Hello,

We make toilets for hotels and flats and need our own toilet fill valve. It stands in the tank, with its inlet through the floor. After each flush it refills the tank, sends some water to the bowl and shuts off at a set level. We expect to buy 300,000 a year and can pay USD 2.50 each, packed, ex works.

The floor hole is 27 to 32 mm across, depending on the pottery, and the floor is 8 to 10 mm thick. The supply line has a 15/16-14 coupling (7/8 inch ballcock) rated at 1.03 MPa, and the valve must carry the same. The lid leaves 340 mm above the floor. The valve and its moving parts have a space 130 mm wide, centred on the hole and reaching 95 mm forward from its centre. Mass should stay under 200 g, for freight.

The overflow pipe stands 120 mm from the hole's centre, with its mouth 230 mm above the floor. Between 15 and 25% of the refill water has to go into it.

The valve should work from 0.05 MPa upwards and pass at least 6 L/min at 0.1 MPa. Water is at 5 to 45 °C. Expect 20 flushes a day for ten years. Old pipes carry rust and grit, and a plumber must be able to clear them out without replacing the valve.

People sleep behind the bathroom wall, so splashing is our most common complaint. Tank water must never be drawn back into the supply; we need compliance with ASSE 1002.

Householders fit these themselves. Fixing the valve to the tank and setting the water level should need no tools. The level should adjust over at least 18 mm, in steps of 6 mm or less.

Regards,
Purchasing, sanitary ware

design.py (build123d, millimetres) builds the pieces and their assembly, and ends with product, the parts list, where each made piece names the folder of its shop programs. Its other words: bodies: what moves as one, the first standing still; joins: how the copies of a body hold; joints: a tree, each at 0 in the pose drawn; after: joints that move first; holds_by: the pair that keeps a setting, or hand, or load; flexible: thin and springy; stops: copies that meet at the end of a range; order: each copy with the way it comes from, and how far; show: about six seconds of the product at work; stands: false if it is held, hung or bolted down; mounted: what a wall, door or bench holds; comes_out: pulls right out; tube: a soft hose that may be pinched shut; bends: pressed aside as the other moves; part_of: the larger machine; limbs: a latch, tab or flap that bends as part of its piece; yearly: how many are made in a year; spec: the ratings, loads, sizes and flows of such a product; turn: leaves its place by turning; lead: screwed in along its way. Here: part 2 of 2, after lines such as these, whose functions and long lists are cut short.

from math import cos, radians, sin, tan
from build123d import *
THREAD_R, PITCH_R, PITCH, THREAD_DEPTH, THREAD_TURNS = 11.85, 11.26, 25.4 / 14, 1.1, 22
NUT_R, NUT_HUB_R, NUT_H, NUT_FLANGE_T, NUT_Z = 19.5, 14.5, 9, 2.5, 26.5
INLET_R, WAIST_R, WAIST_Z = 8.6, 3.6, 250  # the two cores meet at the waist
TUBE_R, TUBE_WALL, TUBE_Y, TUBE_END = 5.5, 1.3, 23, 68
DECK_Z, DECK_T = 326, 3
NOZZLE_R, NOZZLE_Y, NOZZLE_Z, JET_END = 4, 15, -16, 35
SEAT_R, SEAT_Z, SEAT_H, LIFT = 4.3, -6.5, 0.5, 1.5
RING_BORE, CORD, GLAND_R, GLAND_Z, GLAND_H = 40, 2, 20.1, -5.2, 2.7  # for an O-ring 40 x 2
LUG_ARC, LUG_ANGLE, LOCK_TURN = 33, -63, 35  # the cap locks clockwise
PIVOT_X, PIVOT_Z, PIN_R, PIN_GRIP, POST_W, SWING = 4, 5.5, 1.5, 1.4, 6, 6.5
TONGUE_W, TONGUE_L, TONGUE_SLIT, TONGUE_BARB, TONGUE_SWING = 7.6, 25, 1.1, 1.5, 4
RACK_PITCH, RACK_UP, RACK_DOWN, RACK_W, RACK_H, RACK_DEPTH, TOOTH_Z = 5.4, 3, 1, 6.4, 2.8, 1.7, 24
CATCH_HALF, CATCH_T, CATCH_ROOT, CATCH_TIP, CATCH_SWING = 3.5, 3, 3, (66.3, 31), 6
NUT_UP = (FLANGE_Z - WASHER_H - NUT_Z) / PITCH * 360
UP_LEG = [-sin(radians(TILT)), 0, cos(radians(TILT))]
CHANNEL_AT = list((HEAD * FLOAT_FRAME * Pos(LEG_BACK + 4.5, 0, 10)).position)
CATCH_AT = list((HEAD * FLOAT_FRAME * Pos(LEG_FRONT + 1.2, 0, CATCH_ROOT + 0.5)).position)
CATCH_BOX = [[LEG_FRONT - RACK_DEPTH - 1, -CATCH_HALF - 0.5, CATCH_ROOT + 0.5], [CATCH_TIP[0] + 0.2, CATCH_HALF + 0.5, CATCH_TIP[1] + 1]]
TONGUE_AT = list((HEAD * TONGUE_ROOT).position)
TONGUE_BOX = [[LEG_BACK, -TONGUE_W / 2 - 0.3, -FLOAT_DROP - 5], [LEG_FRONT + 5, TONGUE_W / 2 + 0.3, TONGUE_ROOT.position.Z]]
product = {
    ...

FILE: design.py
    "pieces": {
        "Body": {"folder": "body", "material": "PP", "finish": "#e9e7e2 plastic"},
        "Cone washer": {"folder": "cone_washer", "material": "rubber EPDM", "finish": "black rubber"},
        "Lock nut": {"folder": "lock_nut", "material": "acetal (POM)", "finish": "#ece2c2 plastic"},
        "Filter": {"folder": "filter", "material": "PP", "finish": "white plastic", "flexible": True},
        "Down tube": {"folder": "down_tube", "material": "LDPE", "finish": "#e9e7e2 plastic", "flexible": True},
        "Refill hose": {"folder": "refill_hose", "material": "TPE", "finish": "#e8e5d6 plastic",
                        "flexible": True, "tube": 2 * NOZZLE_R},
        "Diaphragm": {"folder": "diaphragm", "material": "rubber EPDM", "finish": "black rubber"},
        "Diaphragm insert": {"folder": "insert", "material": "acetal (POM)", "finish": "white plastic"},
        "O-ring": {"bought": f"ORING {RING_BORE}x{CORD}", "material": "rubber EPDM"},  # 60 Shore A, fitted with silicone grease
        "Cap": {"folder": "cap", "material": "acetal (POM)", "finish": "#ecebea plastic"},
        "Lock key": {"folder": "lock_key", "material": "acetal (POM)", "finish": "#adbac4 plastic"},
        "Lever": {"folder": "lever", "material": "PP", "finish": "#1f86a2 plastic"},
        "Pilot pad": {"folder": "pilot_pad", "material": "rubber EPDM", "finish": "black rubber"},
        "Float": {"folder": "float", "material": "PP", "finish": "#e9e8ec plastic"},
    },

    "bodies": {
        "frame": ["Body-1"],
        "nut": ["Lock nut-1"],
        "poppet": ["Diaphragm insert-1", "Diaphragm-1"],  # only the diaphragm's centre lifts, its bead stays clamped
        "lever": ["Lever-1", "Pilot pad-1"],
        "float": ["Float-1"],
    },
    "joins": [
        ["Cone washer-1", "Body-1", "press"],  # stretched over the shank
        ["Filter-1", "Body-1", "press"],  # its spring fingers bear on the bore, and it pulls out for cleaning
        ["Down tube-1", "Body-1", "press"],  # the soft tube is drawn unsqueezed
        ["Refill hose-1", "Body-1", "press"],  # stretched over the barb
        ["Diaphragm insert-1", "Diaphragm-1", "snap"],
        ["O-ring-1", "Cap-1", "press"],  # stretched over the spigot's bead, and squeezed by the cup
        ["Lock key-1", "Cap-1", "snap"],
        ["Lever-1", "Cap-1", "snap"],  # its arms snap over the pins and then turn on them
        ["Pilot pad-1", "Lever-1", "press"],
    ],
    "joints": [
        {"name": "lever", "type": "hinge", "on": "frame", "moves": "lever", "at": [PIVOT_X, 0, DECK_Z + PIVOT_Z],
         "axis": [0, -1, 0], "range": [0, SWING], "holds_by": "load"},
        {"name": "level", "type": "slide", "on": "lever", "moves": "float", "at": CHANNEL_AT,
         "axis": UP_LEG, "range": [-RACK_DOWN * RACK_PITCH, RACK_UP * RACK_PITCH],
         "after": {"catch": CATCH_SWING}, "holds_by": ["catch", "Lever-1"]},
        {"name": "lift", "type": "slide", "on": "frame", "moves": "poppet", "at": [0, 0, DECK_Z + SEAT_Z],
         "axis": [0, 0, 1], "range": [0, LIFT], "holds_by": "load"},
        {"name": "nut", "type": "screw", "on": "frame", "moves": "nut", "at": [0, 0, NUT_Z],
         "axis": [0, 0, 1], "pitch": PITCH, "range": [-NUT_Z / PITCH * 360, NUT_UP], "comes_out": True},
    ],
    "limbs": [{"name": "catch", "of": "Float-1", "box": CATCH_BOX, "at": CATCH_AT, "axis": [0, 1, 0], "range": [0, CATCH_SWING]},
              {"name": "tongue", "of": "Lever-1", "box": TONGUE_BOX, "at": TONGUE_AT, "axis": [0, 1, 0], "range": [0, TONGUE_SWING]}],
    "bends": [["Diaphragm-1", "Cap-1"]],  # water flexes the web and the breaker lip; the cap only grips the bead
    "stops": [
        {"joint": "lever", "at": 0, "between": ["Lever-1", "Cap-1"]},
        {"joint": "lever", "at": SWING, "between": ["Pilot pad-1", "Cap-1"]},  # a soft stop, the tail lands later
        {"joint": "level", "at": -RACK_DOWN * RACK_PITCH, "between": ["Float-1", "tongue"]},
        {"joint": "level", "at": RACK_UP * RACK_PITCH, "between": ["Float-1", "Lever-1"]},
        {"joint": "lift", "at": 0, "between": ["Diaphragm-1", "Body-1"]},
        {"joint": "lift", "at": LIFT, "between": ["Diaphragm insert-1", "Cap-1"]},
    ],
    "order": [
        {"put": ["Body-1"]},
        {"put": ["Filter-1"], "from": [0, 0, -1], "travel": 40},
        {"put": ["Down tube-1"], "from": [0, 0, -1], "travel": 310},  # through the eye, which is its second support
        {"group": "diaphragm", "steps": [{"put": ["Diaphragm-1"]}, {"put": ["Diaphragm insert-1"], "from": [0, 0, 1], "travel": 12}]},
        {"group": "cap", "steps": [{"put": ["Cap-1"]}, {"put": ["O-ring-1"], "from": [0, 0, -1], "travel": 15},
                                   {"put": ["@diaphragm"], "from": [0, 0, -1], "travel": 20}]},
        {"put": ["@cap"], "turn": {"at": [0, 0, DECK_Z], "axis": [0, 0, 1], "angle": LOCK_TURN}, "from": [0, 0, 1], "travel": 25},
        {"put": ["Lock key-1"], "from": [0, 0, 1], "travel": 25},
        {"group": "lever", "steps": [{"put": ["Lever-1"]}, {"put": ["Pilot pad-1"], "from": [0, 0, -1], "travel": 15}]},
        {"put": ["@lever"], "from": [0, 0, 1], "travel": 120},
        {"put": ["Float-1"], "from": [-v for v in UP_LEG], "travel": 70},
        {"put": ["Refill hose-1"], "from": [1, 0, 0], "travel": 60},
        {"put": ["Cone washer-1"], "from": [0, 0, -1], "travel": 55},
        {"put": ["Lock nut-1"], "from": [0, 0, -1], "travel": 30, "lead": PITCH, "at": [0, 0, NUT_Z]},
    ],

    "show": [
        {"move": {"lift": LIFT}, "seconds": 0.4},
        {"move": {"lever": SWING}, "seconds": 1.6},
        {"move": {"lift": 0}, "seconds": 0.4},
        {"move": {"catch": CATCH_SWING}, "seconds": 0.3},
        {"move": {"level": RACK_UP * RACK_PITCH}, "seconds": 1},
        {"move": {"level": 0}, "seconds": 1},
        {"move": {"catch": 0}, "seconds": 0.3},
        {"move": {"lever": 0}, "seconds": 1.2},
    ],
    "spec": {
        "size": [None, 95, 345],
        "mates": [["Body-1", "15/16-14"]],
        "loads": [{"in": "Body-1", "bar": 10.3}],  # in stem, seat and control chamber; the cup sees under a third of it
        "flows": [{"of": "water", "bar": 10.3, "in": [INLET_R / 2, 0, 2], "out": [0, TUBE_Y, TUBE_END + 2],
                   "open": {"lever": 0, "lift": LIFT}, "shut": {"lever": SWING, "lift": 0}, "bore": 5.6}],
    },
    "stands": False,
    "mounted": ["Body-1"],
    "part_of": "toilet tank",
}
